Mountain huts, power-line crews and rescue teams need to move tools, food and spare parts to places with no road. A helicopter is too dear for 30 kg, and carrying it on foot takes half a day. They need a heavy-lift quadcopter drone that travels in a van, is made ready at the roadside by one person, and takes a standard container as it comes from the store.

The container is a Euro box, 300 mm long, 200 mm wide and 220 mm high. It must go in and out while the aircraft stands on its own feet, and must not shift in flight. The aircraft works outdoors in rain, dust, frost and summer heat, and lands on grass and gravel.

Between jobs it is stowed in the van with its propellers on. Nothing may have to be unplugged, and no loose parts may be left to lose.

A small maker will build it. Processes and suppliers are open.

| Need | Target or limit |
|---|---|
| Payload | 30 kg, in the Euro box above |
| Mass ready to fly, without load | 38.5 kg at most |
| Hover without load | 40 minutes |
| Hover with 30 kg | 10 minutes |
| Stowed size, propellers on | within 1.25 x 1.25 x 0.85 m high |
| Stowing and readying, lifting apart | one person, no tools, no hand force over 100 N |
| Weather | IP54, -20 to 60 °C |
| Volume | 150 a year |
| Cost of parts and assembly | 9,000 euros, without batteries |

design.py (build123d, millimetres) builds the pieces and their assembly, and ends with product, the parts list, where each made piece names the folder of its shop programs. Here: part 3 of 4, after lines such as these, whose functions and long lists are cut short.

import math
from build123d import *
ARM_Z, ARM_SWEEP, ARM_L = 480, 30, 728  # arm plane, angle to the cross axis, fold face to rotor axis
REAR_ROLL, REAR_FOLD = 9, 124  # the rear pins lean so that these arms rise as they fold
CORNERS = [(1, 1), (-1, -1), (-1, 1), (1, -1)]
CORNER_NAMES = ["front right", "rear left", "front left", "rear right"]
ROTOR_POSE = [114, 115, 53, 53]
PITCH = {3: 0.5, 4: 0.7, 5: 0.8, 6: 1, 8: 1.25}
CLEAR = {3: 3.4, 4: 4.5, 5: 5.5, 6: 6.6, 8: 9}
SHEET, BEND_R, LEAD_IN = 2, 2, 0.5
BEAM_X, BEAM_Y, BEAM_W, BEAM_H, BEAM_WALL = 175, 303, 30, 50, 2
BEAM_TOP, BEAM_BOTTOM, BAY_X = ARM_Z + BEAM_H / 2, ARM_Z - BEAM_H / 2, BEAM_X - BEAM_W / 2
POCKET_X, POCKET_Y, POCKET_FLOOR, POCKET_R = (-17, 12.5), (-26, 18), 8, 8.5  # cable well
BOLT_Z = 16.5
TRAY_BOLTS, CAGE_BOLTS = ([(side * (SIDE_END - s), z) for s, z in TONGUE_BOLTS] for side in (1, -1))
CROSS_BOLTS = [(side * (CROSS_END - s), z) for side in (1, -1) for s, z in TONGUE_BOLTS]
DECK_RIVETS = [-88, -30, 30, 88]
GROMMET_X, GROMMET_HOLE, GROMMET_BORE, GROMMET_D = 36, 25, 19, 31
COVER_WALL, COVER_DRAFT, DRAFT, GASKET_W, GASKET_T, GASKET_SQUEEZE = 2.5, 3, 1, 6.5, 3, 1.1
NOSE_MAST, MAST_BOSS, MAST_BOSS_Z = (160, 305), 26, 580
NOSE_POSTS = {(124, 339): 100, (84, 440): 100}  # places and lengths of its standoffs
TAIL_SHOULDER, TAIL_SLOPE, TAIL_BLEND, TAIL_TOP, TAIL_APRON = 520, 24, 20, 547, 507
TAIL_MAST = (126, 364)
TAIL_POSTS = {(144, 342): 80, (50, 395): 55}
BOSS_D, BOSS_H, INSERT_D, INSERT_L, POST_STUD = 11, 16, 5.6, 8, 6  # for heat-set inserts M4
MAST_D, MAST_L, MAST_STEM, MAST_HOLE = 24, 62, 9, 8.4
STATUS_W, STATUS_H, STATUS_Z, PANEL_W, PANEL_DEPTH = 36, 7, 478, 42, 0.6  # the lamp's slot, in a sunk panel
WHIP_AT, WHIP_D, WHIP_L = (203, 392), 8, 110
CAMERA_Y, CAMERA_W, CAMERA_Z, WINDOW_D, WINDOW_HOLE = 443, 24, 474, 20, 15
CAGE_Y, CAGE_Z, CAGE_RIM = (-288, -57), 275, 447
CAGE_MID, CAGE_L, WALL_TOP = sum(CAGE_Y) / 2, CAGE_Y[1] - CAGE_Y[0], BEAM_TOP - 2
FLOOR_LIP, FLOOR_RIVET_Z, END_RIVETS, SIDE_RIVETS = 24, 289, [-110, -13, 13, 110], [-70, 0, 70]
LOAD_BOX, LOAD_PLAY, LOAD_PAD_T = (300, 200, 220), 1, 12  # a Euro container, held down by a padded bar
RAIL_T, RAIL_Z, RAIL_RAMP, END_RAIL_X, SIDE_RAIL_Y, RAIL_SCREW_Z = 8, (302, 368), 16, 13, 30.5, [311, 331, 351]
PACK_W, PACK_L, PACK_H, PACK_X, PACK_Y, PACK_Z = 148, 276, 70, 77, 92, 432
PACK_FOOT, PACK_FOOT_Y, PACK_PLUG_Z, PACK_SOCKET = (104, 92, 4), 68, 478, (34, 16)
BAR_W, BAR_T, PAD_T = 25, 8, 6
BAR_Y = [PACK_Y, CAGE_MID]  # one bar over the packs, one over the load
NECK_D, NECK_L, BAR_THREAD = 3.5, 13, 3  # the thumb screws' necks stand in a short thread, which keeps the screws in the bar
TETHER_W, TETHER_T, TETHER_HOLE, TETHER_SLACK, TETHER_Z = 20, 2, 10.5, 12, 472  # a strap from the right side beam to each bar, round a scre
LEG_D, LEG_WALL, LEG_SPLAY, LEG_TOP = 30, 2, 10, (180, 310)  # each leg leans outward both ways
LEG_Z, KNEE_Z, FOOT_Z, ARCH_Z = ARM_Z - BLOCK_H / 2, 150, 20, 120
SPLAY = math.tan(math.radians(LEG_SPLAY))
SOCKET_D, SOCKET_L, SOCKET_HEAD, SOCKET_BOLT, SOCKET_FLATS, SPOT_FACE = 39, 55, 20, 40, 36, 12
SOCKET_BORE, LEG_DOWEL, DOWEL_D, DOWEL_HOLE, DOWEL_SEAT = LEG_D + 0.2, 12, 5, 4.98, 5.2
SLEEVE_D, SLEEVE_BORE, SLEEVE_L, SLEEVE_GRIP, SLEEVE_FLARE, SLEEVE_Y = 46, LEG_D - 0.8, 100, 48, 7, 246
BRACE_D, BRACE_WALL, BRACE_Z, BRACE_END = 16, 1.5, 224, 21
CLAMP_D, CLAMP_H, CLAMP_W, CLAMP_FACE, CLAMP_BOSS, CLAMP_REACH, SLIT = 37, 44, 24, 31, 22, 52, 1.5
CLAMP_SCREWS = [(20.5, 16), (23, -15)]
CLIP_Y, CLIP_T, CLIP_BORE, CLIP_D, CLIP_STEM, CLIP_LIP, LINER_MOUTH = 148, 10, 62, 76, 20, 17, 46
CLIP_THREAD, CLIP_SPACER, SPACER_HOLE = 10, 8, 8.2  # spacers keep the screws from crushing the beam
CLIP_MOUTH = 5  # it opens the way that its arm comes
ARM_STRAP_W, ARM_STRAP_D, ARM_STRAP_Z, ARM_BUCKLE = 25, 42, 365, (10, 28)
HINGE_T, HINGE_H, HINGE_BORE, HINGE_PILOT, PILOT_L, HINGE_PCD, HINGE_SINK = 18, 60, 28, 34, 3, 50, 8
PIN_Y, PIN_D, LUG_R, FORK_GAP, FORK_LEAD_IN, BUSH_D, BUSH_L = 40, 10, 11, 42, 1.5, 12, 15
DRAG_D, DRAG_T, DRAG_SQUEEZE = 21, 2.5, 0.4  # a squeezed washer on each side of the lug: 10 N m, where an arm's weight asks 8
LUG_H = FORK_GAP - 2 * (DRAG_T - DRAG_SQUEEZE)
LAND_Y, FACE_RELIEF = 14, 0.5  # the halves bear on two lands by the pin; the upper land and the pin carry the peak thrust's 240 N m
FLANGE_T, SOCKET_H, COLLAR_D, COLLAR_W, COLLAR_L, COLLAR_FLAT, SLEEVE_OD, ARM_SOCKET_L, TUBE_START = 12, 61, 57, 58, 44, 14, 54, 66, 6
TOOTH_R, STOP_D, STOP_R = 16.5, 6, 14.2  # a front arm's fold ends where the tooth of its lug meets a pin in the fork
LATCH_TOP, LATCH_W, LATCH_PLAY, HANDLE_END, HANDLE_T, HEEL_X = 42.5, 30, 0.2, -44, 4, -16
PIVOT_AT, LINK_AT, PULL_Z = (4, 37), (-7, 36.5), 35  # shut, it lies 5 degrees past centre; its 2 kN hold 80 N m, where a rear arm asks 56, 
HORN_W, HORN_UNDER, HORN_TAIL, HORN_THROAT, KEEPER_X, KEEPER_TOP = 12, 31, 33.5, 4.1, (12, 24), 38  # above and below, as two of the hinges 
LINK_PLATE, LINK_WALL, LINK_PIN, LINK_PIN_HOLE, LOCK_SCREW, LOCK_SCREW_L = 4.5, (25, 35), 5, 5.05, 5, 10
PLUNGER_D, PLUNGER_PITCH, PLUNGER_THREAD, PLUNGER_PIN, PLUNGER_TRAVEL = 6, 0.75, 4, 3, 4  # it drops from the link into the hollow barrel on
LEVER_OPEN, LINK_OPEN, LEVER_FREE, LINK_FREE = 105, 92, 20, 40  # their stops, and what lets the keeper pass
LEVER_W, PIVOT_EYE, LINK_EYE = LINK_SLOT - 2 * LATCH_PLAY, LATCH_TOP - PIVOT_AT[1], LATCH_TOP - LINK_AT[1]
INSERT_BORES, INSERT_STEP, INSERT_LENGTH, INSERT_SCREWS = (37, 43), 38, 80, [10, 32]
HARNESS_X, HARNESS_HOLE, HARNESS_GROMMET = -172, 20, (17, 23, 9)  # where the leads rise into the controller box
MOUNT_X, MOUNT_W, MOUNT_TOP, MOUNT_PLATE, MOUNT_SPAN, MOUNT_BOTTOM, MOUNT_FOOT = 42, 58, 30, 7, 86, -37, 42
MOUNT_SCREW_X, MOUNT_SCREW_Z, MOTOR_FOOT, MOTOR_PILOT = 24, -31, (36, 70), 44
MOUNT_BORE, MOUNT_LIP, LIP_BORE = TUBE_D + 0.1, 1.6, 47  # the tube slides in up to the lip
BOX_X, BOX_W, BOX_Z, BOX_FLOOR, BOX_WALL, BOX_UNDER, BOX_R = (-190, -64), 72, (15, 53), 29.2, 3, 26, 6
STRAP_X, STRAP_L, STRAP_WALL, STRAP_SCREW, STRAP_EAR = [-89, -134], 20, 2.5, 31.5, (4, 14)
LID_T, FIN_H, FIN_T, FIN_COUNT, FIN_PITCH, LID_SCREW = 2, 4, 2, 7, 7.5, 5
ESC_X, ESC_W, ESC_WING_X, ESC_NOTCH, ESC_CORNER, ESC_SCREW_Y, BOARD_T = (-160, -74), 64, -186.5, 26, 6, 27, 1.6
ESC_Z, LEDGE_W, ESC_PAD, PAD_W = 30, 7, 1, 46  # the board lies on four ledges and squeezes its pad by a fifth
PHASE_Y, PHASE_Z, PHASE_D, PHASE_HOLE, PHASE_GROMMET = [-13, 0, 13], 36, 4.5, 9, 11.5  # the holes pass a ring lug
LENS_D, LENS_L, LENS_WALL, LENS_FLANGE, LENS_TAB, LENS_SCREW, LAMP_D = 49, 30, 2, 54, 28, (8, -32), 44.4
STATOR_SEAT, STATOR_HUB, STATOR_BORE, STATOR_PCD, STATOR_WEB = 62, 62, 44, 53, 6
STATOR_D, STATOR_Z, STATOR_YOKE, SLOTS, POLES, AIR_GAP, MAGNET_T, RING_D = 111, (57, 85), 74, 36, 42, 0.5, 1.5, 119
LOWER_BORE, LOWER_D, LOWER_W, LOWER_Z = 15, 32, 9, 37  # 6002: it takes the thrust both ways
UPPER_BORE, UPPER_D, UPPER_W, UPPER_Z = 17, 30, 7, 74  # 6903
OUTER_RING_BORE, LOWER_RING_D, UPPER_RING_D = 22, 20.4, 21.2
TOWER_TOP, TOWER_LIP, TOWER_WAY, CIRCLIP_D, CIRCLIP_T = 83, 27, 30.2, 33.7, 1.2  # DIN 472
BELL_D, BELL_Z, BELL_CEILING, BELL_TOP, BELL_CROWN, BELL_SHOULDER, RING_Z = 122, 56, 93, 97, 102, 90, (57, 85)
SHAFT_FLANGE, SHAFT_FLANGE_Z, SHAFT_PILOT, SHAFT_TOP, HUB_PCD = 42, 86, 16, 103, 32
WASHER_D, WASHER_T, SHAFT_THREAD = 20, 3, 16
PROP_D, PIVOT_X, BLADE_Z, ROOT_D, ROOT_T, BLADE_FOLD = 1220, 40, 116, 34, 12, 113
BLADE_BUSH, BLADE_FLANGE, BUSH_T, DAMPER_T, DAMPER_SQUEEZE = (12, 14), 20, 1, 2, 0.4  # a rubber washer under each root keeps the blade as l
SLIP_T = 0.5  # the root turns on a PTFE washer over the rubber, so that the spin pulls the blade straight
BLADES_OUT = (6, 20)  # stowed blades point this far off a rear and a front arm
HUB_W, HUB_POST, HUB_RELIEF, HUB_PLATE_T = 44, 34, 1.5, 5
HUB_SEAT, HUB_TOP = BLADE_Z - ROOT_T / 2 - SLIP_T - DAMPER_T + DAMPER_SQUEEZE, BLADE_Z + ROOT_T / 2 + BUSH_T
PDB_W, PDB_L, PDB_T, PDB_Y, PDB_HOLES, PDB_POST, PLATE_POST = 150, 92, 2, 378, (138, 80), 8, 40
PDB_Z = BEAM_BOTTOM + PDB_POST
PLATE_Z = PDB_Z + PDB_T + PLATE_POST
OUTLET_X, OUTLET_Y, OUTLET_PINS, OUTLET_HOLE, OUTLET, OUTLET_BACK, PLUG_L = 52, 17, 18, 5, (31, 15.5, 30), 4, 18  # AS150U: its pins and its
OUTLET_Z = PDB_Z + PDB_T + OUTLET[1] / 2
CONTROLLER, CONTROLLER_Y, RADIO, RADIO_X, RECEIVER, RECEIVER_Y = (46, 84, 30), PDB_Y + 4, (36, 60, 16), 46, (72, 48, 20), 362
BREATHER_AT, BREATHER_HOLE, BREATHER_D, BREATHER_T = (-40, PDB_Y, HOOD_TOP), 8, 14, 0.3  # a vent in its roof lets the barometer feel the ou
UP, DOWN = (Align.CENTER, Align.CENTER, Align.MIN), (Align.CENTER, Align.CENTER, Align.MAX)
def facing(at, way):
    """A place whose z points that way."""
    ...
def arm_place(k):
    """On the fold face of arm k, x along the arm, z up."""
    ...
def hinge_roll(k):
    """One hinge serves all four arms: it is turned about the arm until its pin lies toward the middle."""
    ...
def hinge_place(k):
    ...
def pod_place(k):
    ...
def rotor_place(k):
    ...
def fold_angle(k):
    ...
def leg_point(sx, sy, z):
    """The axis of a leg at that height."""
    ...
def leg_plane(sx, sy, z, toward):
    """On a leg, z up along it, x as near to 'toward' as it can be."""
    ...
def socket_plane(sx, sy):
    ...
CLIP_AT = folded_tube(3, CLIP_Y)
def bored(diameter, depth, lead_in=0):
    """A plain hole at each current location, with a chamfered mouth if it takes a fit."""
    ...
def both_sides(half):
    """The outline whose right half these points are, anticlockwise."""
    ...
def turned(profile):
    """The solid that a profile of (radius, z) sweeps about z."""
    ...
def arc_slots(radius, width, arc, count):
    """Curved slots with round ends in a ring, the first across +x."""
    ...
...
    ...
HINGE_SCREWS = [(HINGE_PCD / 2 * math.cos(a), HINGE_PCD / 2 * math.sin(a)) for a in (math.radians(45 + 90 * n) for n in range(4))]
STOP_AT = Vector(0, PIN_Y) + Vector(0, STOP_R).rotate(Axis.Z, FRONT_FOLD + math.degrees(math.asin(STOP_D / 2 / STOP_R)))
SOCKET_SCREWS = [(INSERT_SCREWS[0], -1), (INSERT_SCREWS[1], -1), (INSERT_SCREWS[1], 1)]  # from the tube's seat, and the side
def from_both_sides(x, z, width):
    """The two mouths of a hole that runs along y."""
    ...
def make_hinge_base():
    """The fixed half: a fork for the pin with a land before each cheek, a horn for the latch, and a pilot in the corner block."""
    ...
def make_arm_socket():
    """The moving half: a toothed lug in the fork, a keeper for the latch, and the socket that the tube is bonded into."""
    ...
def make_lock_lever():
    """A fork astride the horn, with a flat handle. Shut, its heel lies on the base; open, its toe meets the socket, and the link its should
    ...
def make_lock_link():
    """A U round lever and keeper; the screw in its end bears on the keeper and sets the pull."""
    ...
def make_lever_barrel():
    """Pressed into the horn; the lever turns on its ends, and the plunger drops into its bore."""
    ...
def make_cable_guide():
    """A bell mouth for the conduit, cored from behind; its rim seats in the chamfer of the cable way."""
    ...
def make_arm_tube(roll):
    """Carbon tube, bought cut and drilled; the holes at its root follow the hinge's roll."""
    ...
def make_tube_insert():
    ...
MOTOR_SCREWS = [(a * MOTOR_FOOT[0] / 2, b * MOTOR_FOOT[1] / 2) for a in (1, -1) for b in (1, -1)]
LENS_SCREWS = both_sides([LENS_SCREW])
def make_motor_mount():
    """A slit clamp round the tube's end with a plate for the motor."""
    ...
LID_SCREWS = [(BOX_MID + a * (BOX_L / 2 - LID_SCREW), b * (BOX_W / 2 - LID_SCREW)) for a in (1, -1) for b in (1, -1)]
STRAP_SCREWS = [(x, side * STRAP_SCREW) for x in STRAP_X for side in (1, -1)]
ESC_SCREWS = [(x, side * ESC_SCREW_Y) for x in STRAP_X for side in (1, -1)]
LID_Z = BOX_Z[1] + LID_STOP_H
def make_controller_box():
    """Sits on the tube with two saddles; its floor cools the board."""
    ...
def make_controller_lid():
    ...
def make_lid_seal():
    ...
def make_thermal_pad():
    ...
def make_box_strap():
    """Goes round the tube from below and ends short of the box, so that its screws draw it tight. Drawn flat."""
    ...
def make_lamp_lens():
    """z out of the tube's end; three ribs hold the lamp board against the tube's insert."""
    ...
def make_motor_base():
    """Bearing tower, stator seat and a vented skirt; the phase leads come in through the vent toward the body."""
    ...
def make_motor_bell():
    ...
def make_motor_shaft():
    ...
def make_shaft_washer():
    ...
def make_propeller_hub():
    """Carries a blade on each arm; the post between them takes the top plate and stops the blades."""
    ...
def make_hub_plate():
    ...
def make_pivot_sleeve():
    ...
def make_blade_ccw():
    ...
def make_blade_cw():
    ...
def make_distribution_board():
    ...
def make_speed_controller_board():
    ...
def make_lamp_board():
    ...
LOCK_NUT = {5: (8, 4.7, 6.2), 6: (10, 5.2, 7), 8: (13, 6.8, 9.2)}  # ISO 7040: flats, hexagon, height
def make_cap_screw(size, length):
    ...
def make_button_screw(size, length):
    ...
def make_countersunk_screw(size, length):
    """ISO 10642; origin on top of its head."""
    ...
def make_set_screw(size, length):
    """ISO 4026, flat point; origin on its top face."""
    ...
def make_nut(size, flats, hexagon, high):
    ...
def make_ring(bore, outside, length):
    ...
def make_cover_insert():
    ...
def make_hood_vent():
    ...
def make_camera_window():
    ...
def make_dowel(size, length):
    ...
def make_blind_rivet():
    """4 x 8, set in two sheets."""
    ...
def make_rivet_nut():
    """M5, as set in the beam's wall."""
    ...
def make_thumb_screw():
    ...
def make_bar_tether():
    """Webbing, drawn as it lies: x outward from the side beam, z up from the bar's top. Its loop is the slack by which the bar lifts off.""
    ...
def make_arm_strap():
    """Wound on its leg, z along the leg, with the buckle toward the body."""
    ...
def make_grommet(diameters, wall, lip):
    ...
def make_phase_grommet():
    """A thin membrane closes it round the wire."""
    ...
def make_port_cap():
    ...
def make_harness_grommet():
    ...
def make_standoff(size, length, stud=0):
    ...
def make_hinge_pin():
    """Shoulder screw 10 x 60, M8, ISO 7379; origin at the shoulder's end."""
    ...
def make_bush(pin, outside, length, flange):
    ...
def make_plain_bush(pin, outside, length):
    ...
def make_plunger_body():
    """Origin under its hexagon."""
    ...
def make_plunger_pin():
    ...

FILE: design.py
def make_circlip():
    with BuildPart() as ring:
        with BuildSketch():
            Circle(CIRCLIP_D / 2)
            with Locations((0, -0.6)):
                Circle(CIRCLIP_D / 2 - 2.6, mode=Mode.SUBTRACT)
            with Locations((-5.6, -13), (5.6, -13)):
                Circle(2.3)
                Circle(1.2, mode=Mode.SUBTRACT)
            Rectangle(6, CIRCLIP_D, align=(Align.CENTER, Align.MAX), mode=Mode.SUBTRACT)
        extrude(amount=CIRCLIP_T)
    return ring.part


def make_stator():
    """Laminations, coils and the spoked hub that they come on."""
    low, high = STATOR_Z
    with BuildPart() as stator:
        with BuildSketch(Plane.XY.offset(low)):
            Circle(STATOR_D / 2)
            Circle(STATOR_D / 2 - 1.5, mode=Mode.SUBTRACT)
            with PolarLocations(STATOR_D / 2, SLOTS, 180 / SLOTS):
                Rectangle(6, 2, mode=Mode.SUBTRACT)
            with PolarLocations((STATOR_D + STATOR_YOKE) / 4, SLOTS):
                Rectangle((STATOR_D - STATOR_YOKE) / 2 - 2, 3)
            Circle(STATOR_YOKE / 2 + 4)
            Circle(STATOR_YOKE / 2, mode=Mode.SUBTRACT)
        extrude(amount=high - low)
        with BuildSketch(Plane.XY.offset(low - 4)):
            with PolarLocations(STATOR_D / 2 - 7.7, SLOTS):
                Rectangle(11, 6.4)
        extrude(amount=high - low + 8)
        with BuildSketch(Plane.XY.offset(STATOR_SEAT)):
            Circle(STATOR_YOKE / 2 + 1)
            add(arc_slots(34, 5, 44, 6), mode=Mode.SUBTRACT)
            Circle(STATOR_BORE / 2, mode=Mode.SUBTRACT)
            with PolarLocations(STATOR_PCD / 2, 4):
                Circle(CLEAR[4] / 2, mode=Mode.SUBTRACT)
        extrude(amount=STATOR_WEB)
    return stator.part


def make_magnet_ring():
    bore = STATOR_D / 2 + AIR_GAP
    with BuildPart() as ring:
        with BuildSketch(Plane.XY.offset(RING_Z[0])):
            Circle(RING_D / 2)
            Circle(bore + MAGNET_T, mode=Mode.SUBTRACT)
        extrude(amount=RING_Z[1] - RING_Z[0])
        with BuildSketch(Plane.XY.offset(STATOR_Z[0])):
            with PolarLocations(bore + (MAGNET_T + 0.4) / 2, POLES):
                Rectangle(MAGNET_T + 0.4, 7)
        extrude(amount=STATOR_Z[1] - STATOR_Z[0])
    return ring.part


def make_battery_pack():
    """Lies flat on two feet, its socket toward the nose; grips at both ends, button and charge lamps on top."""
    with BuildPart() as pack:
        with BuildSketch():
            RectangleRounded(PACK_W, PACK_L, 8)
        extrude(amount=PACK_H)
        chamfer(pack.edges().group_by(Axis.Z)[-1], 3)
        with BuildSketch():
            with GridLocations(0, 2 * PACK_FOOT_Y, 1, 2):
                RectangleRounded(*PACK_FOOT[:2], 10)
        extrude(amount=-PACK_FOOT[2])
        with BuildSketch(Plane.XY.offset(PACK_H)):
            with GridLocations(0, PACK_L - 50, 1, 2):
                SlotOverall(90, 22)
        extrude(amount=-18, mode=Mode.SUBTRACT)
        with BuildSketch(Plane.XY.offset(PACK_H)):
            with Locations((0, 55)), GridLocations(18, 0, 7, 1):
                SlotOverall(64, 9, rotation=90)
            with Locations((-30, -60)):
                Circle(9)
            with Locations((20, -60)), GridLocations(12, 0, 4, 1):
                Circle(2.5)
        extrude(amount=-1.5, mode=Mode.SUBTRACT)
        with BuildSketch(Plane.XZ.offset(-PACK_L / 2)):
            with Locations((0, PACK_PLUG_Z - PACK_Z)):
                SlotOverall(*PACK_SOCKET)
        extrude(amount=10, mode=Mode.SUBTRACT)
    return pack.part


def make_plug(width, height, inside, outside):
    """A keyed plug: 'inside' of it is in its socket, behind z = 0."""
    with BuildPart() as plug:
        with BuildSketch():
            SlotOverall(width + 0.04, height + 0.04)
        extrude(amount=-inside)
        with BuildSketch():
            SlotOverall(width + 3, height + 3)
        extrude(amount=outside)
    return plug.part


def make_power_socket():
    """AS150U, lying on the board; origin above its pins, z toward its mouth."""
    width, high, length = OUTLET
    with BuildPart() as socket:
        with BuildSketch(Plane.XY.offset(-OUTLET_BACK)):
            RectangleRounded(width, high, 2)
        extrude(amount=length)
        with BuildSketch(Plane.XY.offset(length - OUTLET_BACK)):
            SlotOverall(width - 2, high - 2)
        extrude(amount=-12, mode=Mode.SUBTRACT)
        with Locations(*(facing((side * OUTLET_PINS / 2, -high / 2, 0), (0, -1, 0)) for side in (1, -1))):
            Cylinder(OUTLET_HOLE / 2 - 0.1, PDB_T + 1, align=UP)
    return socket.part


def make_module(size):
    """An electronic unit in its case, with a row of sockets in its rear end."""
    with BuildPart() as case:
        with BuildSketch():
            RectangleRounded(*size[:2], 4)
        extrude(amount=size[2])
        chamfer(case.edges().group_by(Axis.Z)[-1], 2)
        with Locations((0, -size[1] / 2, size[2] / 2 - 1)), GridLocations(10, 0, int(size[0] // 12), 1):
            Box(8, 3, 4.5, mode=Mode.SUBTRACT)
    return case.part


def make_camera():
    with BuildPart() as camera:
        Box(CAMERA_W, 18, CAMERA_Z - BEAM_BOTTOM + CAMERA_W / 2, align=UP)
        with Locations(facing((0, 9, CAMERA_Z - BEAM_BOTTOM), (0, 1, 0))):
            Cylinder(7, 11, align=UP)
        with Locations(*(facing((x, 0, 0), (0, 0, -1)) for x, _ in CAMERA_SCREWS)):
            bored(3, 6)
    return camera.part


def make_status_lamp():
    """z out of the tail; its flange is stuck to the inside of the cover."""
    with BuildPart() as lamp:
        Box(STATUS_W + 10, STATUS_H + 8, 6, align=DOWN)
        with BuildSketch():
            SlotOverall(STATUS_W, STATUS_H)
        extrude(amount=COVER_WALL)
    return lamp.part


def make_mast():
    """Helical satellite antenna on an M8 stud."""
    r, top = MAST_D / 2, MAST_STEM + MAST_L
    return turned([(0, -14), (4, -14), (4, 0), (6, 0), (6, 2), (3.5, 2), (3.5, MAST_STEM - 3), (r, MAST_STEM + 4), (r, MAST_STEM + 10), (r - 1.5, top - 2), (r - 3, top), (0, top)])


def make_whip():
    """Radio antenna on an M6 stud."""
    r = WHIP_D / 2
    return turned([(0, -10), (3, -10), (3, 0), (6, 0), (6, 22), (r + 0.5, 28), (r, WHIP_L - 2), (r - 2, WHIP_L), (0, WHIP_L)])


# ================================================================ Where the copies go

ARMS, SIDES = range(4), (1, -1)
HINGES, PODS, ROTORS = ([place(k) for k in ARMS] for place in (hinge_place, pod_place, rotor_place))
NOSE, TAIL, OUTWARD = Location(), Rot(0, 0, 180), Rot(180, 0, 0)
DECK_Z = BEAM_BOTTOM - SHEET
LEGS = [(1, 1), (1, -1), (-1, -1), (-1, 1)]
SKIDS = [end * SKID_PLANE.location for end in (NOSE, TAIL)]
SOCKETS = [socket_plane(*leg).location for leg in LEGS]
CLAMPS = [leg_plane(sx, sy, BRACE_Z, (-sx, 0, 0)).location for sx, sy in LEGS]
ARM_STRAPS = [leg_plane(sx, sy, ARM_STRAP_Z, (-sx, 0, 0)).location for sx, sy in LEGS if sy < 0]
BLADES = [rotor * Rot(0, 0, turn) * Pos(PIVOT_X, 0, BLADE_Z) for rotor in ROTORS for turn in (0, 180)]
PINS = [hinge * Pos(0, PIN_Y, 0) * Rot(180 * (k < 2), 0, 0) for k, hinge in enumerate(HINGES)]  # heads up
LENSES = [pod * Plane.YZ.offset(MOUNT_X).location for pod in PODS]
PIN_ENDS = [pin * turn * Pos(0, 0, LUG_H / 2) for pin in PINS for turn in (Location(), OUTWARD)]
GUIDES = [hinge * facing((x, 0, 0), (way, 0, 0)) for hinge in HINGES for x, way in ((-FACE_RELIEF, 1), (0, -1))]
LATCHES = [hinge * Rot(180 * (k < 2), 0, 0) for k, hinge in enumerate(HINGES)]  # on top
BARRELS, LINK_PINS = ([latch * facing((x, 0, z), (0, 1, 0)) for latch in LATCHES] for x, z in (PIVOT_AT, LINK_AT))
PLUNGERS = [latch * from_both_sides(*PIVOT_AT, LATCH_W)[k > 1] for k, latch in enumerate(LATCHES)]
STOP_PINS = [hinge * Pos(STOP_AT) * Rot(180 * (k < 2), 0, 0) for k, hinge in enumerate(HINGES) if CORNERS[k][1] > 0]
MASTS = [NOSE * Pos(*NOSE_MAST, MAST_BOSS_Z), TAIL * Pos(*TAIL_MAST, TAIL_TOP)]
COVER_POSTS = [end * facing(top, (0, 0, -1)) for end, posts in ((NOSE, NOSE_POSTS), (TAIL, TAIL_POSTS)) for top in post_tops(posts)]
POST_LENGTHS = dict(zip(("Nose standoff", "Shoulder standoff", "Tail standoff"), (max(NOSE_POSTS.values()), *TAIL_POSTS.values())))
END_WALLS = [Plane((0, y, 0), x_dir=(-way, 0, 0), z_dir=(0, way, 0)).location for y, way in zip(CAGE_Y, SIDES)]  # z into the cage
SIDE_WALLS = [Plane((x, CAGE_MID, 0), x_dir=(0, 1, 0), z_dir=(1, 0, 0)).location for x in (BAY_X - SHEET, -BAY_X)]
END_RAILS = [wall * Plane((side * END_RAIL_X, 0, SHEET), x_dir=(0, 0, 1), z_dir=(-1, 0, 0)).location for wall in END_WALLS for side in SIDES]
SIDE_RAILS = [Plane((side * (BAY_X - SHEET), CAGE_MID + end * SIDE_RAIL_Y, 0), x_dir=(-side, 0, 0), z_dir=(0, side, 0)).location for side in SIDES for end in SIDES]
HOOD_FEET = [facing((x, y, BEAM_BOTTOM), (0, 0, -1)) for x, y in HOOD_SCREWS]


def clip_place(side, x=BEAM_X + BEAM_W / 2, z=ARM_Z):
    return Plane((side * x, CLIP_Y, z), x_dir=(side, 0, 0), z_dir=(0, -side, 0)).location


LINERS = [clip_place(side, *CLIP_AT) * Rot(0, 0, CLIP_MOUTH) for side in SIDES]
OUTLETS = [Plane((sx * OUTLET_X, PDB_Y - sy * OUTLET_Y, OUTLET_Z), x_dir=(0, sx, 0), z_dir=(sx, 0, 0)).location for sx, sy in CORNERS]
POWER_PLUGS = [outlet * Pos(0, 0, OUTLET[2] - OUTLET_BACK) for outlet in OUTLETS]
PACK_PLUGS = [Plane((side * PACK_X, PACK_Y + PACK_L / 2, PACK_PLUG_Z), x_dir=(1, 0, 0), z_dir=(0, 1, 0)).location for side in SIDES]
FRAME_BOLTS = [  # with the grip of each
    *((facing((side * (BAY_X - SHEET), y, ARM_Z + z), (-side, 0, 0)), BEAM_W + SHEET) for side in SIDES for y, z in (*TRAY_BOLTS, *CAGE_BOLTS)),
    *((facing((x, CAGE_Y[0] + SHEET, ARM_Z + z), (0, 1, 0)), BEAM_W + SHEET) for x, z in CROSS_BOLTS),
    *((facing((x, BEAM_Y - BEAM_W / 2, ARM_Z + z), (0, -1, 0)), BEAM_W) for x, z in CROSS_BOLTS if z < 0)]

POST_RIVETS = [*(wall * Pos(x, z, -SHEET) * OUTWARD for wall in END_WALLS for x, z in END_POST_RIVETS),
               *(facing((side * (BAY_X + SHEET), CAGE_MID + y, z), (side, 0, 0)) for side in SIDES for y, z in SIDE_POST_RIVETS)]
FLOOR_RIVETS = [*(wall * Pos(x, FLOOR_RIVET_Z) * OUTWARD for wall in END_WALLS for x in END_RIVETS),
                *(facing((side * BAY_X, CAGE_MID + y, FLOOR_RIVET_Z), (side, 0, 0)) for side in SIDES for y in SIDE_RIVETS)]
LEG_BOLTS = [socket * facing((0, SOCKET_FLATS / 2, -SOCKET_BOLT), (0, 1, 0)) for socket in SOCKETS]
CLIP_SPACERS = [facing((side * BAY_X, y, ARM_Z + z), (side, 0, 0)) for side in SIDES for y, z in CLIP_SCREWS]
BAR_Z = BEAM_TOP + 1  # on the rivet nuts' heads
BAR_ENDS = [(side * BEAM_X, y) for y in BAR_Y for side in SIDES]
TETHERS = [Pos(BEAM_X + BEAM_W / 2, y, BAR_Z + BAR_T) for y in BAR_Y]
TETHER_RIVETS = [facing((BEAM_X + BEAM_W / 2 + TETHER_T, y, TETHER_Z), (1, 0, 0)) for y in BAR_Y]

SCREWS = {  # name: standard, size, length, places (z out of the head)
    "Frame bolt": ("ISO7380", 6, 40, [place for place, _ in FRAME_BOLTS]),
    "Clip screw, thread lock": ("ISO7380", 5, 40, [facing((side * (BAY_X - SHEET), y, ARM_Z + z), (-side, 0, 0)) for side in SIDES for y, z in CLIP_SCREWS]),
    "Stay bolt, thread lock": ("ISO7380", 6, 40, [facing((side * STAY_X, BEAM_Y - BEAM_W / 2, ARM_Z + BOLT_Z), (0, -1, 0)) for side in SIDES]),
    "Stay screw, thread lock": ("ISO7380", 4, 10, [facing((x, y, DECK_Z), (0, 0, -1)) for x, y in STAY_FEET]),
    "Hood screw, thread lock": ("ISO7380", 4, 10, [foot * Pos(0, 0, SHEET) for foot in HOOD_FEET]),
    "Rail screw": ("ISO7380", 4, 10, [wall * Pos(x, z) * OUTWARD for wall in END_WALLS for x, z in END_RAIL_SCREWS]),
    "Side rail screw": ("ISO7380", 4, 8, [facing((side * BAY_X, CAGE_MID + y, z), (side, 0, 0)) for side in SIDES for y, z in SIDE_RAIL_SCREWS]),
    "Cover screw, thread lock": ("ISO7380", 4, 10, [post * Pos(0, 0, post.position.Z - DECK_Z) for post in COVER_POSTS]),
    "Deck screw, thread lock": ("ISO7380", 3, 6, [facing((x, y, DECK_Z), (0, 0, -1)) for x, y in (*PDB_POSTS, *CAMERA_SCREWS)]),
    "Plate screw, thread lock": ("ISO7380", 3, 6, [Pos(x, y, PLATE_Z + SHEET) for x, y in PDB_POSTS]),
    "Leg screw, thread lock": ("ISO4762", 8, 20, [Pos(sx * LEG_TOP[0], sy * LEG_TOP[1], LEG_Z + POCKET_FLOOR) for sx, sy in LEGS]),
    "Leg bolt": ("ISO7380", 5, 45, LEG_BOLTS),
    "Clamp screw, thread lock": ("ISO4762", 4, 20, [clamp * facing((x, CLAMP_W / 2 - 2, z), (0, 1, 0)) for clamp in CLAMPS for x, z in CLAMP_SCREWS]),
    "Hinge screw, thread lock": ("ISO4762", 6, 20, [hinge * facing((-HINGE_SINK, y, z), (1, 0, 0)) for hinge in HINGES for y, z in HINGE_SCREWS]),
    "Lock screw, thread lock": ("ISO4026", LOCK_SCREW, LOCK_SCREW_L, [latch * facing((KEEPER_X[1] + LOCK_SCREW_L, 0, PULL_Z), (1, 0, 0)) for latch in LATCHES]),  # set along the arm; a nylon patch keeps it so
    "Socket screw, thread lock": ("ISO7380", 4, 12, [hinge * facing((TUBE_START + x, side * COLLAR_W / 2, 0), (0, side, 0)) for hinge in HINGES for x, side in SOCKET_SCREWS]),
    "Mount screw, thread lock": ("ISO7380", 4, 12, [pod * facing((MOUNT_X - MOUNT_LIP - x, side * MOUNT_W / 2, 0), (0, side, 0)) for pod in PODS for x in INSERT_SCREWS for side in SIDES]),
    "Pinch screw, thread lock": ("ISO4762", 4, 25, [pod * facing((side * MOUNT_SCREW_X, MOUNT_FOOT / 2 - 8, MOUNT_SCREW_Z), (0, 1, 0)) for pod in PODS for side in SIDES]),
    "Motor screw, thread lock": ("ISO4762", 5, 16, [pod * facing((x, y, MOUNT_TOP - MOUNT_PLATE), (0, 0, -1)) for pod in PODS for x, y in MOTOR_SCREWS]),
    "Stator screw, thread lock": ("ISO4762", 4, 12, [pod * Rot(0, 0, 90 * n) * Pos(STATOR_PCD / 2, 0, STATOR_SEAT + STATOR_WEB) for pod in PODS for n in range(4)]),
    "Shaft screw, thread lock": ("ISO7380", 8, 16, [rotor * Pos(0, 0, LOWER_Z - WASHER_T) * OUTWARD for rotor in ROTORS]),
    "Bell screw, thread lock": ("ISO10642", 4, 10, [rotor * Pos(side * HUB_PCD / 2, 0, BELL_TOP) for rotor in ROTORS for side in SIDES]),
    "Hub screw, thread lock": ("ISO4762", 5, 40, [rotor * Rot(0, 0, 45 + 90 * n) * Pos(HUB_PCD / 2, 0, HUB_TOP + HUB_PLATE_T) for rotor in ROTORS for n in range(4)]),
    "Blade screw, thread lock": ("ISO7380", 8, 30, [blade * Pos(0, 0, HUB_TOP + HUB_PLATE_T - BLADE_Z) for blade in BLADES]),
    "Strap screw, thread lock": ("ISO4762", 4, 16, [pod * facing((x, y, STRAP_EAR[0]), (0, 0, -1)) for pod in PODS for x, y in STRAP_SCREWS]),
    "Board screw, thread lock": ("ISO7380", 3, 6, [pod * Pos(x, y, ESC_Z + BOARD_T) for pod in PODS for x, y in ESC_SCREWS]),
    "Lid screw, thread lock": ("ISO7380", 3, 8, [pod * Pos(x, y, LID_Z + LID_T) for pod in PODS for x, y in LID_SCREWS]),
    "Lens screw": ("ISO7380", 3, 8, [lens * Pos(x, y, LENS_WALL + 1) for lens in LENSES for x, y in LENS_SCREWS]),
}


def screws(name):
    standard, size, length, places = SCREWS[name]
    one = {"ISO4762": make_cap_screw, "ISO7380": make_button_screw, "ISO10642": make_countersunk_screw, "ISO4026": make_set_screw}[standard](size, length)
    return [place * one for place in places]


def copies(piece, places):
    return [place * piece for place in places]


if __name__ == "__main__":
    assembly = Compound(children=[
        *copies(make_cross_beam(), [end * Pos(0, BEAM_Y, ARM_Z) for end in (NOSE, TAIL)]),  # Cross beam
        *copies(make_side_beam(), [Pos(side * BEAM_X, 0, ARM_Z) for side in SIDES]),  # Side beam
        NOSE * Pos(BEAM_X, BEAM_Y, ARM_Z) * make_corner_block_front_right(),  # Corner block front right-1
        TAIL * Pos(BEAM_X, BEAM_Y, ARM_Z) * make_corner_block_rear_left(),  # Corner block rear left-1
        NOSE * Pos(-BEAM_X, BEAM_Y, ARM_Z) * make_corner_block_front_left(),  # Corner block front left-1
        TAIL * Pos(-BEAM_X, BEAM_Y, ARM_Z) * make_corner_block_rear_right(),  # Corner block rear right-1
        *screws("Frame bolt"),  # Frame bolt
        *copies(make_nut(6, *LOCK_NUT[6]), [place * Pos(0, 0, -grip) * OUTWARD for place, grip in FRAME_BOLTS]),  # Frame nut
        *copies(make_grommet((GROMMET_BORE, GROMMET_HOLE, GROMMET_D), BEAM_WALL, 2), [facing((side * GROMMET_X, BEAM_Y + way * BEAM_W / 2, ARM_Z), (0, way, 0)) for way in SIDES for side in SIDES]),  # Grommet
        *copies(make_rear_arm_clip(), [clip_place(side) for side in SIDES]),  # Rear arm clip
        *copies(make_clip_liner(), LINERS),  # Clip liner
        *copies(make_ring(5.3, CLIP_SPACER, BEAM_W), CLIP_SPACERS),  # Clip spacer
        *screws("Clip screw, thread lock"),  # Clip screw, thread lock
        # Covers and what lies under them
        NOSE * Pos(0, 0, DECK_Z) * make_nose_deck(),  # Nose deck-1
        TAIL * Pos(0, 0, DECK_Z) * make_tail_deck(),  # Tail deck-1
        *copies(make_blind_rivet(), [end * facing((x, BEAM_Y, DECK_Z), (0, 0, -1)) for end in (NOSE, TAIL) for x in DECK_RIVETS]),  # Deck rivet
        *copies(make_deck_stay(), [Plane((side * STAY_X, STAY_Y, BEAM_BOTTOM), x_dir=(0, 1, 0), z_dir=(1, 0, 0)).location for side in SIDES]),  # Deck stay
        *screws("Stay bolt, thread lock"),  # Stay bolt, thread lock
        *screws("Stay screw, thread lock"),  # Stay screw, thread lock
        NOSE * Pos(0, 0, BEAM_BOTTOM) * make_nose_gasket(),  # Nose gasket-1
        NOSE * make_nose_cover(),  # Nose cover-1
        TAIL * make_tail_cover(),  # Tail cover-1
        PORT * make_port_cap(),  # Port cap-1
        *copies(make_cover_insert(), [*COVER_POSTS, *HOOD_FEET]),  # Cover insert
        *copies(make_standoff(4, POST_LENGTHS["Nose standoff"], POST_STUD), COVER_POSTS[:4]),  # Nose standoff
        *copies(make_standoff(4, POST_LENGTHS["Shoulder standoff"], POST_STUD), COVER_POSTS[4::2]),  # Shoulder standoff
        *copies(make_standoff(4, POST_LENGTHS["Tail standoff"], POST_STUD), COVER_POSTS[5::2]),  # Tail standoff
        *screws("Cover screw, thread lock"),  # Cover screw, thread lock
        *copies(make_mast(), MASTS),  # Satellite antenna
        *copies(make_nut(8, *LOCK_NUT[8]), [mast * Pos(0, 0, -COVER_WALL) * OUTWARD for mast in MASTS]),  # Antenna nut
        *copies(make_whip(), [facing((x, y, DECK_Z), (0, 0, -1)) for x, y in both_sides([WHIP_AT])]),  # Radio antenna
        *copies(make_nut(6, *LOCK_NUT[6]), [Pos(x, y, BEAM_BOTTOM) for x, y in both_sides([WHIP_AT])]),  # Whip nut
        WINDOW * Pos(0, 0, -COVER_WALL) * OUTWARD * make_camera_window(),  # Camera window-1
        Pos(0, CAMERA_Y, BEAM_BOTTOM) * make_camera(),  # Camera-1
        TAIL * STATUS * Pos(0, 0, -COVER_WALL) * make_status_lamp(),  # Status lamp-1
        *copies(make_standoff(3, PDB_POST), [Pos(x, y, BEAM_BOTTOM) for x, y in PDB_POSTS]),  # Board standoff
        *screws("Deck screw, thread lock"),  # Deck screw, thread lock
        Pos(0, PDB_Y, PDB_Z) * make_distribution_board(),  # Distribution board-1
        *copies(make_power_socket(), OUTLETS),  # Power socket
        *copies(make_plug(OUTLET[0] - 2, OUTLET[1] - 2, 12, PLUG_L), POWER_PLUGS),  # Power plug
        *copies(make_standoff(3, PLATE_POST, 5), [Pos(x, y, PDB_Z + PDB_T) for x, y in PDB_POSTS]),  # Plate standoff
        Pos(0, PDB_Y, PLATE_Z) * make_controller_plate(),  # Controller plate-1
        *screws("Plate screw, thread lock"),  # Plate screw, thread lock
        Pos(0, CONTROLLER_Y, PLATE_Z + SHEET) * make_module(CONTROLLER),  # Flight controller-1
        Pos(RADIO_X, PDB_Y, PLATE_Z + SHEET) * make_module(RADIO),  # Radio-1
        Pos(0, 0, BEAM_BOTTOM) * make_hood_gasket(),  # Hood gasket-1
        *copies(make_side_seal(), [plane.location for plane in SIDE_ENTRIES]),  # Side seal
        REAR_ENTRY_AT.location * make_rear_seal(),  # Rear seal-1
        NOSE * make_avionics_hood(),  # Avionics hood-1
        Pos(*BREATHER_AT) * make_hood_vent(),  # Hood vent-1
        *screws("Hood screw, thread lock"),  # Hood screw, thread lock
        TAIL * Pos(0, RECEIVER_Y, BEAM_BOTTOM) * Rot(0, 0, 90) * make_module(RECEIVER),  # Satellite receiver-1
        # Cage and battery bay
        *copies(make_cage_end_wall(), END_WALLS),  # Cage end wall
        *copies(make_cage_side_wall(), SIDE_WALLS),  # Cage side wall
        Pos(0, CAGE_MID, CAGE_Z) * make_cage_floor(),  # Cage floor-1
        *copies(make_cage_post(), [Location((sx * (BAY_X + SHEET), CAGE_MID + sy * (CAGE_L / 2 + SHEET), 0), (0, 0, 180 - 90 * n)) for n, (sx, sy) in enumerate(LEGS)]),  # Cage post
        *copies(make_blind_rivet(), [*POST_RIVETS, *FLOOR_RIVETS]),  # Cage rivet
        *copies(make_cage_rail(), END_RAILS),  # Cage rail
        *screws("Rail screw"),  # Rail screw
        *copies(make_side_rail(), SIDE_RAILS),  # Side rail
        *screws("Side rail screw"),  # Side rail screw
        Pos(0, TRAY_MID, TRAY_Z) * make_battery_tray(),  # Battery tray-1
        *copies(make_battery_pack(), [Pos(side * PACK_X, PACK_Y, PACK_Z) for side in SIDES]),  # Battery pack
        *copies(make_plug(*PACK_SOCKET, 10, 16), PACK_PLUGS),  # Battery plug
        *copies(make_rivet_nut(), [Pos(x, y, BEAM_TOP) for x, y in BAR_ENDS]),  # Rivet nut
        *copies(make_battery_bar(), [Pos(0, y, BAR_Z) for y in BAR_Y]),  # Battery bar
        Pos(0, PACK_Y, BAR_Z - PAD_T) * make_battery_pad(),  # Battery pad-1
        Pos(0, CAGE_MID, BAR_Z - LOAD_PAD_T) * make_load_pad(),  # Load pad-1
        *copies(make_thumb_screw(), [Pos(x, y, BAR_Z + BAR_T) for x, y in BAR_ENDS]),  # Thumb screw
        *copies(make_bar_tether(), TETHERS),  # Bar tether
        *copies(make_blind_rivet(), TETHER_RIVETS),  # Tether rivet
        # Landing gear
        *copies(make_skid(), SKIDS),  # Skid
        *copies(make_foot_sleeve(), [Plane((sx * leg_point(1, 1, FOOT_Z).X, sy * SLEEVE_Y, FOOT_Z), x_dir=(-sx * SPLAY, 0, 1), z_dir=(0, 1, 0)).location for sx, sy in LEGS]),  # Foot sleeve
        *copies(make_leg_socket(), SOCKETS),  # Leg socket
        *copies(make_dowel(DOWEL_D, 16), [socket * SOCKET_SEAT.location * Pos(-LEG_DOWEL, 0, -10) for socket in SOCKETS]),  # Leg dowel
        *screws("Leg bolt"),  # Leg bolt
        *copies(make_nut(5, *LOCK_NUT[5]), [bolt * Pos(0, 0, -SOCKET_FLATS) * OUTWARD for bolt in LEG_BOLTS]),  # Leg nut
        *screws("Leg screw, thread lock"),  # Leg screw, thread lock
        *copies(make_brace_clamp(), CLAMPS),  # Brace clamp
        *screws("Clamp screw, thread lock"),  # Clamp screw, thread lock
        *copies(make_arm_strap(), ARM_STRAPS),  # Arm strap
        *copies(make_brace(), [facing((0, leg_point(1, sy, BRACE_Z).Y, BRACE_Z), (1, 0, 0)) for sy in SIDES]),  # Brace
        # Folding joints
        *copies(make_hinge_base(), HINGES),  # Hinge base
        *screws("Hinge screw, thread lock"),  # Hinge screw, thread lock
        *copies(make_arm_socket(), HINGES),  # Arm socket
        *copies(make_plain_bush(PIN_D, BUSH_D, BUSH_L), PIN_ENDS),  # Hinge bush
        *copies(make_ring(BUSH_D, DRAG_D, DRAG_T), PIN_ENDS),  # Drag washer
        *copies(make_cable_guide(), GUIDES),  # Cable guide
        *copies(make_hinge_pin(), [pin * Pos(0, 0, -HINGE_H / 2) for pin in PINS]),  # Hinge pin
        *copies(make_nut(8, *LOCK_NUT[8]), [pin * OUTWARD * Pos(0, 0, HINGE_H / 2) for pin in PINS]),  # Hinge nut
        *copies(make_dowel(STOP_D, HINGE_H), [pin * Pos(0, 0, -HINGE_H / 2) for pin in STOP_PINS]),  # Stop pin
        *copies(make_lever_barrel(), [barrel * Pos(0, 0, -LEVER_W / 2) for barrel in BARRELS]),  # Lever barrel
        *copies(make_lock_lever(), LATCHES),  # Lock lever
        *copies(make_dowel(LINK_PIN, LATCH_W), [pin * Pos(0, 0, -LATCH_W / 2) for pin in LINK_PINS]),  # Link pin
        *copies(make_lock_link(), LATCHES),  # Lock link
        *screws("Lock screw, thread lock"),  # Lock screw, thread lock
        *copies(make_plunger_body(), PLUNGERS),  # Plunger body
        *copies(make_plunger_pin(), PLUNGERS),  # Plunger pin
        # Arms
        arm_place(0) * make_arm_tube(hinge_roll(0)),  # Arm tube front right-1
        arm_place(1) * make_arm_tube(hinge_roll(1)),  # Arm tube rear left-1
        arm_place(2) * make_arm_tube(hinge_roll(2)),  # Arm tube front left-1
        arm_place(3) * make_arm_tube(hinge_roll(3)),  # Arm tube rear right-1
        *copies(make_tube_insert(), [place for hinge, pod in zip(HINGES, PODS) for place in (hinge * Location((TUBE_START, 0, 0), (0, 90, 0)), pod * Location((MOUNT_X - MOUNT_LIP, 0, 0), (0, -90, 0)))]),  # Tube insert
        *screws("Socket screw, thread lock"),  # Socket screw, thread lock
        *copies(make_motor_mount(), PODS),  # Motor mount
        *screws("Mount screw, thread lock"),  # Mount screw, thread lock
        *screws("Pinch screw, thread lock"),  # Pinch screw, thread lock
        *copies(make_controller_box(), PODS),  # Controller box
        *copies(make_phase_grommet(), [pod * facing((BOX_X[1], y, PHASE_Z), (1, 0, 0)) for pod in PODS for y in PHASE_Y]),  # Phase grommet
        *copies(make_harness_grommet(), [pod * Pos(HARNESS_X, 0, BOX_FLOOR) for pod in PODS]),  # Harness grommet
        *copies(make_box_strap(), [pod * Plane.YZ.offset(x).location for pod in PODS for x in STRAP_X]),  # Box strap
        *screws("Strap screw, thread lock"),  # Strap screw, thread lock
        *copies(make_thermal_pad(), [pod * Pos(0, 0, BOX_FLOOR) for pod in PODS]),  # Thermal pad
        *copies(make_speed_controller_board(), [pod * Pos(0, 0, ESC_Z) for pod in PODS]),  # Speed controller board
        *screws("Board screw, thread lock"),  # Board screw, thread lock
        *copies(make_lid_seal(), [pod * Pos(0, 0, BOX_Z[1]) for pod in PODS]),  # Lid seal
        *copies(make_controller_lid(), [pod * Pos(0, 0, LID_Z) for pod in PODS]),  # Controller lid
        *screws("Lid screw, thread lock"),  # Lid screw, thread lock
        *copies(make_lamp_board(), [lens * Pos(0, 0, -BOARD_T) for lens in LENSES]),  # Lamp board
        *copies(make_lamp_lens(), LENSES),  # Lamp lens
        *screws("Lens screw"),  # Lens screw
        # Motors
        *copies(make_motor_base(), PODS),  # Motor base
        *screws("Motor screw, thread lock"),  # Motor screw, thread lock
        *copies(make_stator(), PODS),  # Motor stator
        *screws("Stator screw, thread lock"),  # Stator screw, thread lock
        *copies(make_ring(OUTER_RING_BORE, LOWER_D, LOWER_W), [pod * Pos(0, 0, LOWER_Z) for pod in PODS]),  # Bearing outer ring
        *copies(make_ring(LOWER_BORE, LOWER_RING_D, LOWER_W), [rotor * Pos(0, 0, LOWER_Z) for rotor in ROTORS]),  # Bearing inner ring
        *copies(make_ring(OUTER_RING_BORE, UPPER_D, UPPER_W), [pod * Pos(0, 0, UPPER_Z) for pod in PODS]),  # Upper bearing outer ring
        *copies(make_ring(UPPER_BORE, UPPER_RING_D, UPPER_W), [rotor * Pos(0, 0, UPPER_Z) for rotor in ROTORS]),  # Upper bearing inner ring
        *copies(make_circlip(), [pod * Pos(0, 0, LOWER_Z - CIRCLIP_T) for pod in PODS]),  # Circlip
        *copies(make_motor_shaft(), ROTORS),  # Motor shaft
        *copies(make_shaft_washer(), [rotor * Pos(0, 0, LOWER_Z - WASHER_T) for rotor in ROTORS]),  # Shaft washer
        *screws("Shaft screw, thread lock"),  # Shaft screw, thread lock
        *copies(make_motor_bell(), ROTORS),  # Motor bell
        *screws("Bell screw, thread lock"),  # Bell screw, thread lock
        *copies(make_magnet_ring(), ROTORS),  # Motor rotor
        # Propellers
        *copies(make_propeller_hub(), ROTORS),  # Propeller hub
        *copies(make_pivot_sleeve(), [blade * Pos(0, 0, HUB_SEAT - BLADE_Z) for blade in BLADES]),  # Pivot sleeve
        *copies(make_ring(BLADE_BUSH[0], BLADE_FLANGE, DAMPER_T), [blade * Pos(0, 0, HUB_SEAT - BLADE_Z) for blade in BLADES]),  # Friction washer
        *copies(make_ring(BLADE_BUSH[0], BLADE_FLANGE, SLIP_T), [blade * Pos(0, 0, -ROOT_T / 2 - SLIP_T) for blade in BLADES]),  # Slip washer
        *copies(make_bush(*BLADE_BUSH, ROOT_T, BLADE_FLANGE), [blade * Pos(0, 0, ROOT_T / 2) for blade in BLADES]),  # Blade bush
        *copies(make_blade_ccw(), BLADES[:4]),  # Propeller blade CCW
        *copies(make_blade_cw(), BLADES[4:]),  # Propeller blade CW
        *copies(make_hub_plate(), [rotor * Pos(0, 0, HUB_TOP) for rotor in ROTORS]),  # Hub plate
        *screws("Hub screw, thread lock"),  # Hub screw, thread lock
        *screws("Blade screw, thread lock"),  # Blade screw, thread lock
    ])

    # ============================================================ Product

    def made(material, finish, **more):
        return {"material": material, "finish": finish, **more}

    def bought(name, material, finish, grams, **more):
        return {"bought": name, "material": material, "finish": finish, "grams": grams, **more}

    def thread(male, size, start, end):
        return {"male": male, "d": size, "pitch": PITCH[size], "from": start, "to": end}

    AL, HARD_AL, SHEET_AL = "aluminium 6061-T6", "aluminium 7075-T6", "aluminium 5052-H32"
    BLACK, FLAKE, RUBBER, WHITE = "black anodised", "black zinc flake", "black rubber", "#e4e6ea plastic"
    LINED_STEEL = "mild steel strip with sintered bronze and PTFE lining"
    MOTOR = "frameless outer-rotor brushless motor, stator 111 x 28, 36 slots 42 poles, 65 KV, 11.5 N m, 60 V 120 A, leads with ring lugs"
    PLUNGER = "mini index plunger M6x0.75, pin 3, travel 4, with rest position, stainless"
    LOWER_BEARING, UPPER_BEARING = "ball bearing 6002-2RS C4, 15 x 32 x 9", "ball bearing 6903-2RS C4, 17 x 30 x 7"  # balls and seals are not drawn
    pieces = {
        **{f"Corner block {name}": made(AL, BLACK) for name in CORNER_NAMES},
        **{name: made(AL, BLACK) for name in (
            "Rear arm clip", "Leg socket", "Brace clamp", "Motor mount", "Controller box", "Controller lid", "Box strap", "Motor base", "Motor bell", "Battery bar", "Tube insert", "Deck stay")},
        **{name: made(HARD_AL, BLACK) for name in ("Hinge base", "Arm socket", "Lock lever", "Lock link", "Propeller hub", "Hub plate")},
        **{name: made(SHEET_AL, BLACK) for name in ("Nose deck", "Tail deck", "Controller plate", "Cage end wall", "Cage side wall", "Cage floor", "Battery tray")},
        **{name: made("aluminium 6063-T6", BLACK) for name in ("Side beam", "Cross beam", "Cage post")},
        **{name: made("stainless steel 303", "stainless steel") for name in ("Shaft washer", "Pivot sleeve", "Lever barrel")},
        "Motor shaft": made("alloy steel 42CrMo4", "zinc steel"),
        **{name: made("rubber EPDM", RUBBER) for name in ("Foot sleeve", "Clip liner")},
        **{name: made("foam", "black foam") for name in ("Nose gasket", "Lid seal", "Battery pad", "Load pad", "Hood gasket", "Side seal", "Rear seal")},  # closed-cell EPDM
        **{name: made("ASA", WHITE) for name in ("Nose cover", "Tail cover")},
        **{name: made("FR4", "green") for name in ("Distribution board", "Speed controller board")},
        "Lamp board": made("FR4", "white"),
        "Skid": made(AL, BLACK),
        "Brace": made(AL, BLACK),
        **{name: made("acetal (POM)", "black plastic") for name in ("Cage rail", "Side rail")},
        "Cable guide": made("PA6", "black plastic"),
        "Avionics hood": made("PC-ABS V0", "black plastic"),
        "Thermal pad": made("silicone", "grey rubber"),
        "Lamp lens": made("PC", "clear"),
    }
    for name, piece in pieces.items():
        piece["folder"] = name.lower().replace(" ", "_")
    pieces |= {
        **{name: {"bought": f"{standard} M{size}x{length}", "finish": FLAKE} for name, (standard, size, length, _) in SCREWS.items()},
        **{f"Arm tube {name}": bought("carbon fibre tube 50 x 46 x 759, roll-wrapped, drilled", "carbon fibre", "#2b2d33 plastic", 353) for name in CORNER_NAMES},
        **{f"Propeller blade {hand}": bought(f"folding propeller blade 48 x 17.5 inch {hand}, carbon laminate, root 34 x 12, to 3200 rpm, in balanced pairs", "carbon fibre", "#4a4d54 plastic", 170)
           for hand in ("CCW", "CW")},
        **{name: bought("blind rivet 4 x 8, dome, aluminium, grip 3 to 5", "aluminium AlMg3.5", BLACK, 0.7, set=True) for name in ("Deck rivet", "Cage rivet", "Tether rivet")},
        "Frame nut": {"bought": "ISO7040 M6", "finish": FLAKE},
        "Leg nut": {"bought": "ISO7040 M5", "finish": FLAKE},
        "Hinge nut": {"bought": "ISO7040 M8", "finish": FLAKE},
        "Antenna nut": {"bought": "ISO7040 M8"},
        "Whip nut": {"bought": "ISO7040 M6"},
        "Cover insert": bought("brass heat-set insert M4 x 8 for a 5.6 hole", "brass", "brass", 1, threads=[thread(False, 4, [0, 0, 0], [0, 0, -INSERT_L])]),  # its knurl, which melts into the boss, is not drawn
        "Leg dowel": {"bought": "ISO2338 5x16"},
        "Stop pin": bought("hardened dowel pin 6 m6 x 60, stainless steel C1, ISO 8734", "hardened stainless steel 420", "stainless steel", 13.1),
        "Link pin": bought("hardened dowel pin 5 m6 x 30, stainless steel C1, ISO 8734", "hardened stainless steel 420", "stainless steel", 4.6),

        "Bearing outer ring": bought(LOWER_BEARING, "bearing steel 100Cr6", "steel", 19),
        "Bearing inner ring": bought(LOWER_BEARING, "bearing steel 100Cr6", "steel", 11),
        "Upper bearing outer ring": bought(UPPER_BEARING, "bearing steel 100Cr6", "steel", 11),
        "Upper bearing inner ring": bought(UPPER_BEARING, "bearing steel 100Cr6", "steel", 7),
        "Circlip": bought("bore circlip DIN 472 32 x 1.2, groove 33.7 x 1.3", "stainless spring steel", "stainless steel", 2.3, flexible=True),
        "Grommet": bought("rubber grommet for a 25 mm hole, 25 x 19, 2 mm panel", "rubber EPDM", RUBBER, 3, flexible=True),
        "Phase grommet": bought("rubber membrane grommet for a 9 mm hole, 9 x 4, 3 mm panel", "rubber EPDM", RUBBER, 0.6, flexible=True),  # drawn as its wire stretches it
        "Port cap": bought("rubber blanking plug for a 12 mm hole, flange 18, 2.5 mm panel", "rubber EPDM", RUBBER, 1.2, flexible=True),
        "Harness grommet": bought("rubber sleeve grommet for a 20 mm hole, 20 x 17 x 9, flange 23", "rubber EPDM", RUBBER, 1.3, flexible=True),
        "Clip spacer": bought("round spacer 8 x 5.3 x 30, aluminium", "aluminium", "aluminium", 2.3),
        "Rivet nut": bought("blind rivet nut M5, flat head, sheet 0.5-3, steel", "zinc steel", "zinc steel", 2, set=True, threads=[thread(False, 5, [0, 0, -4], [0, 0, -9.5])]),
        "Thumb screw": bought("captive knurled thumb screw M5 x 20 with collar, neck 3.5 x 13, head 20 x 11.5, nylon patch", "stainless steel 303", "blackened steel", 16,
                              threads=[thread(True, 5, [0, 0, -NECK_L], [0, 0, -20])]),
        "Bar tether": bought("strap 20 x 2 x 97, coated polyester webbing, with punched holes 10.5 and 4.1", "polyester", RUBBER, 4),
        "Arm strap": bought("webbing strap 25 x 500, polyester, with plastic cam buckle and an end loop for a 30 mm tube", "polyester", RUBBER, 25),
        "Board standoff": bought("brass spacer M3 x 8, hexagon 5.5, tapped through", "brass", "brass", 1.4, threads=[thread(False, 3, [0, 0, 0], [0, 0, PDB_POST])]),
        "Plate standoff": bought("male-female hexagon standoff M3 x 40 + 5, 5.5 across flats, brass", "brass", "brass", 8.9,
                                 threads=[thread(True, 3, [0, 0, 0], [0, 0, -5]), thread(False, 3, [0, 0, PLATE_POST], [0, 0, PLATE_POST - 7])]),
        **{name: bought(f"male-female hexagon standoff M4 x {length} + {POST_STUD}, 7 across flats, aluminium", "aluminium", "aluminium", round(0.115 * length, 1),
                        threads=[thread(True, 4, [0, 0, 0], [0, 0, -POST_STUD]), thread(False, 4, [0, 0, length], [0, 0, length - 9])]) for name, length in POST_LENGTHS.items()},
        "Hinge pin": bought("shoulder screw 10 x 60, M8, ISO 7379, 12.9", "alloy steel 12.9", FLAKE, 51, threads=[thread(True, 8, [0, 0, 0], [0, 0, -13])]),
        "Hinge bush": bought("dry bush, steel with PTFE lining, 10 x 12 x 15", LINED_STEEL, "tin-plated steel", 3.9),
        "Drag washer": bought("polyurethane rubber washer 12 x 21 x 2.5, 90 Shore A", "polyurethane rubber", RUBBER, 0.7),
        "Plunger body": bought(PLUNGER, "stainless steel 303", "stainless steel", 2.8, threads=[{**thread(True, PLUNGER_D, [0, 0, 0], [0, 0, -PLUNGER_THREAD]), "pitch": PLUNGER_PITCH}]),
        "Plunger pin": bought(PLUNGER, "hardened stainless steel pin with a PA6 knob", "black plastic", 1.6),
        "Blade bush": bought("flanged composite bush 12 x 14 x 12, flange 20", LINED_STEEL, "tin-plated steel", 5),
        "Friction washer": bought("rubber washer 12 x 20 x 2, EPDM", "rubber EPDM", RUBBER, 0.5),
        "Slip washer": bought("PTFE washer 12 x 20 x 0.5", "PTFE", "white plastic", 0.2),
        "Motor stator": bought(MOTOR, "laminated silicon steel and copper", "copper", 940),
        "Motor rotor": bought(MOTOR, "steel ring with neodymium magnets", "nickel", 250),
        "Battery pack": bought("lithium battery pack of semi-solid cells, 14S 51.8 V 24 Ah, 1243 Wh, 170 A, 240 A for 10 s, with protection, thermistor, data line and power switch",
                               "lithium cells in a PC case", "#1c1d20 plastic", 5300),
        "Battery plug": bought("keyed battery plug with blade contacts and two data pins, sealed, 60 V 200 A, 300 A for short", "PA6 and copper", "black plastic", 34),
        "Power socket": bought("keyed board socket AS150UPW-M, 500 V 70 A, 140 A for short", "PA6 and brass", "black plastic", 17),
        "Power plug": bought("keyed cable plug AS150U-F, 500 V 70 A, 140 A for short", "PA6 and brass", "black plastic", 16),
        "Flight controller": bought("flight controller with damped IMU, compass and barometer, return-home failsafe, CAN and PWM, two supply inputs, 12 V 3 W", "aluminium", "#c0281e paint", 110),
        "Radio": bought("radio link module 2.4 GHz, control and video, 12 V 4 W", "aluminium", BLACK, 55),
        "Satellite receiver": bought("dual-antenna RTK GNSS receiver, CAN with terminator, sealed plugs, IP67, 12 V 1 W", "aluminium", BLACK, 70),
        "Satellite antenna": bought("helical GNSS antenna 24 x 62, IP67, with an SMA socket in its M8 stud", "ABS", "#1c1d20 plastic", 25, threads=[thread(True, 8, [0, 0, 0], [0, 0, -14])]),
        "Radio antenna": bought("whip antenna 2.4 GHz, 110 long, with M6 stud", "ABS", "#1c1d20 plastic", 12, threads=[thread(True, 6, [0, 0, 0], [0, 0, -10])]),
        "Camera": bought("FPV camera 1080p, IP67, 12 V 1 W", "aluminium", BLACK, 28, threads=[thread(False, 3, [x, 0, 0], [x, 0, 6]) for x, _ in CAMERA_SCREWS]),
        "Hood vent": bought("self-adhesive vent patch 14 x 0.3 for an 8 mm hole, water-repellent mesh, IP54, 5 l/min at 5 mbar", "polyester", "white plastic", 0.1),
        "Camera window": bought("glass window 20 x 1.1", "glass", "clear", 0.9),
        "Status lamp": bought("LED status lamp module, potted, with plug, 12 V 0.3 W", "PC", "#8a8f98 plastic", 6),
    }

    def nth(name, k, each=1):
        """The copies of a piece that belong to arm k, or to the k-th of anything."""
        return [f"{name}-{each * k + n + 1}" for n in range(each)]

    def one(name, k=0):
        return f"{name}-{k + 1}"

    def every(name, count):
        return nth(name, 0, count)

    def numbers(vector):
        return [round(value, 6) for value in vector]

    def way(place, local=(0, 0, 1)):
        return numbers((place * Pos(*local)).position - place.position)

    def hinge(name, on, moves, place, **more):
        return {"name": name, "type": "hinge", "on": on, "moves": moves, "at": numbers(place.position), "axis": way(place), **more}

    def tube_of(k):
        return f"Arm tube {CORNER_NAMES[k]}-1"

    def blade_of(n):
        return one("Propeller blade CCW", n) if n < 4 else one("Propeller blade CW", n - 4)

    def parked(k):
        """Blades side by side, pointing back along the arm and a little away from the body."""
        yaw = arm_place(k).orientation.Z + (BLADES_OUT[CORNERS[k][1] > 0] if k > 1 else -BLADES_OUT[CORNERS[k][1] > 0])
        name = CORNER_NAMES[k]
        return {f"{name} rotor": round((yaw + 90 - ROTOR_POSE[k] + 180) % 360 - 180), f"{name} blade 1": 90, f"{name} blade 2": -90}

    def unlocked(k):
        return {f"{CORNER_NAMES[k]} {joint}": value for joint, value in UNLOCKING.items()}

    UNLOCKING = {"plunger": PLUNGER_TRAVEL, "lever": LEVER_FREE, "link": -LINK_FREE}
    ON_ARM = {"Arm socket": 1, "Hinge bush": 2, "Drag washer": 2, "Tube insert": 2, "Socket screw, thread lock": 3, "Motor mount": 1,
              "Mount screw, thread lock": 4, "Pinch screw, thread lock": 2, "Controller box": 1, "Phase grommet": 3, "Harness grommet": 1, "Box strap": 2,
              "Strap screw, thread lock": 4, "Thermal pad": 1, "Speed controller board": 1, "Board screw, thread lock": 4, "Lid seal": 1, "Controller lid": 1,
              "Lid screw, thread lock": 4, "Lamp board": 1, "Lamp lens": 1, "Lens screw": 2,
              "Motor base": 1, "Motor screw, thread lock": 4, "Motor stator": 1, "Stator screw, thread lock": 4, "Bearing outer ring": 1, "Upper bearing outer ring": 1, "Circlip": 1}
    ON_ROTOR = {"Bearing inner ring": 1, "Upper bearing inner ring": 1, "Motor shaft": 1, "Shaft washer": 1, "Shaft screw, thread lock": 1, "Motor bell": 1, "Bell screw, thread lock": 2,
                "Motor rotor": 1, "Propeller hub": 1, "Pivot sleeve": 2, "Friction washer": 2, "Slip washer": 2, "Hub plate": 1, "Hub screw, thread lock": 4, "Blade screw, thread lock": 2}
    bodies, joints, stops, drives = {"frame": []}, [], [], []
    for k, name in enumerate(CORNER_NAMES):
        base, socket, lever, link, barrel, pin = (one(piece, k) for piece in ("Hinge base", "Arm socket", "Lock lever", "Lock link", "Lever barrel", "Plunger pin"))
        rear = (3, None, 1, None)[k]  # a front arm folds after the rear arm of its side
        first = {} if rear is None else {**parked(rear), **unlocked(rear), f"{CORNER_NAMES[rear]} fold": REAR_FOLD}
        bodies |= {f"{name} arm": [tube_of(k), one("Cable guide", 2 * k + 1), *(copy for piece, each in ON_ARM.items() for copy in nth(piece, k, each))],
                   f"{name} rotor": [copy for piece, each in ON_ROTOR.items() for copy in nth(piece, k, each)],
                   f"{name} lever": [lever],
                   f"{name} link": [link, one("Link pin", k), one("Lock screw, thread lock", k), one("Plunger body", k)],
                   f"{name} plunger": [pin]}
        joints += [
            hinge(f"{name} lever", "frame", f"{name} lever", BARRELS[k], range=[0, LEVER_OPEN], after={f"{name} plunger": PLUNGER_TRAVEL, f"{name} link": -LINK_OPEN}, holds_by=[pin, barrel]),
            hinge(f"{name} link", f"{name} lever", f"{name} link", LINK_PINS[k], range=[-LINK_OPEN, 0], after={f"{name} plunger": PLUNGER_TRAVEL}, holds_by=[pin, barrel]),
            {**hinge(f"{name} plunger", f"{name} link", f"{name} plunger", PLUNGERS[k], range=[0, PLUNGER_TRAVEL], holds_by=[one("Plunger body", k), pin]), "type": "slide"},
            hinge(f"{name} fold", "frame", f"{name} arm", HINGES[k] * Pos(0, PIN_Y), range=[0, fold_angle(k)], after={**first, **parked(k), **unlocked(k)},
                  holds_by=[one("Drag washer", 2 * k), base]),  # besides, the latch holds it at 0, its clip a folded rear arm, and its strap a folded front one
            hinge(f"{name} rotor", f"{name} arm", f"{name} rotor", ROTORS[k] * Pos(0, 0, STATOR_SEAT))]
        for n in range(2):
            bodies[f"{name} blade {n + 1}"] = [blade_of(2 * k + n), one("Blade bush", 2 * k + n)]
            joints.append(hinge(f"{name} blade {n + 1}", f"{name} rotor", f"{name} blade {n + 1}", BLADES[2 * k + n], range=[-BLADE_FOLD, BLADE_FOLD],
                                holds_by=[one("Slip washer", 2 * k + n), blade_of(2 * k + n)]))
        folded = [tube_of(k), one("Clip liner", k == 1)] if rear is None else [socket, one("Stop pin", k // 2)]
        stops += [{"joint": f"{name} {joint}", "at": angle, "between": pair} for joint, angle, pair in (
            ("fold", 0, [socket, base]), ("fold", fold_angle(k), folded), ("lever", 0, [lever, base]), ("lever", LEVER_OPEN, [lever, socket]),
            ("link", 0, [link, socket]), ("link", -LINK_OPEN, [link, lever]))]
        drives.append({"joint": f"{name} rotor", "by": [one("Motor stator", k), one("Motor rotor", k)], "rated": 11.5, "peak": 17.5, "speed": 15200})  # 0.147 N m an ampere

    # ---- What holds without a screw
    CLIPS = every("Rear arm clip", 2)
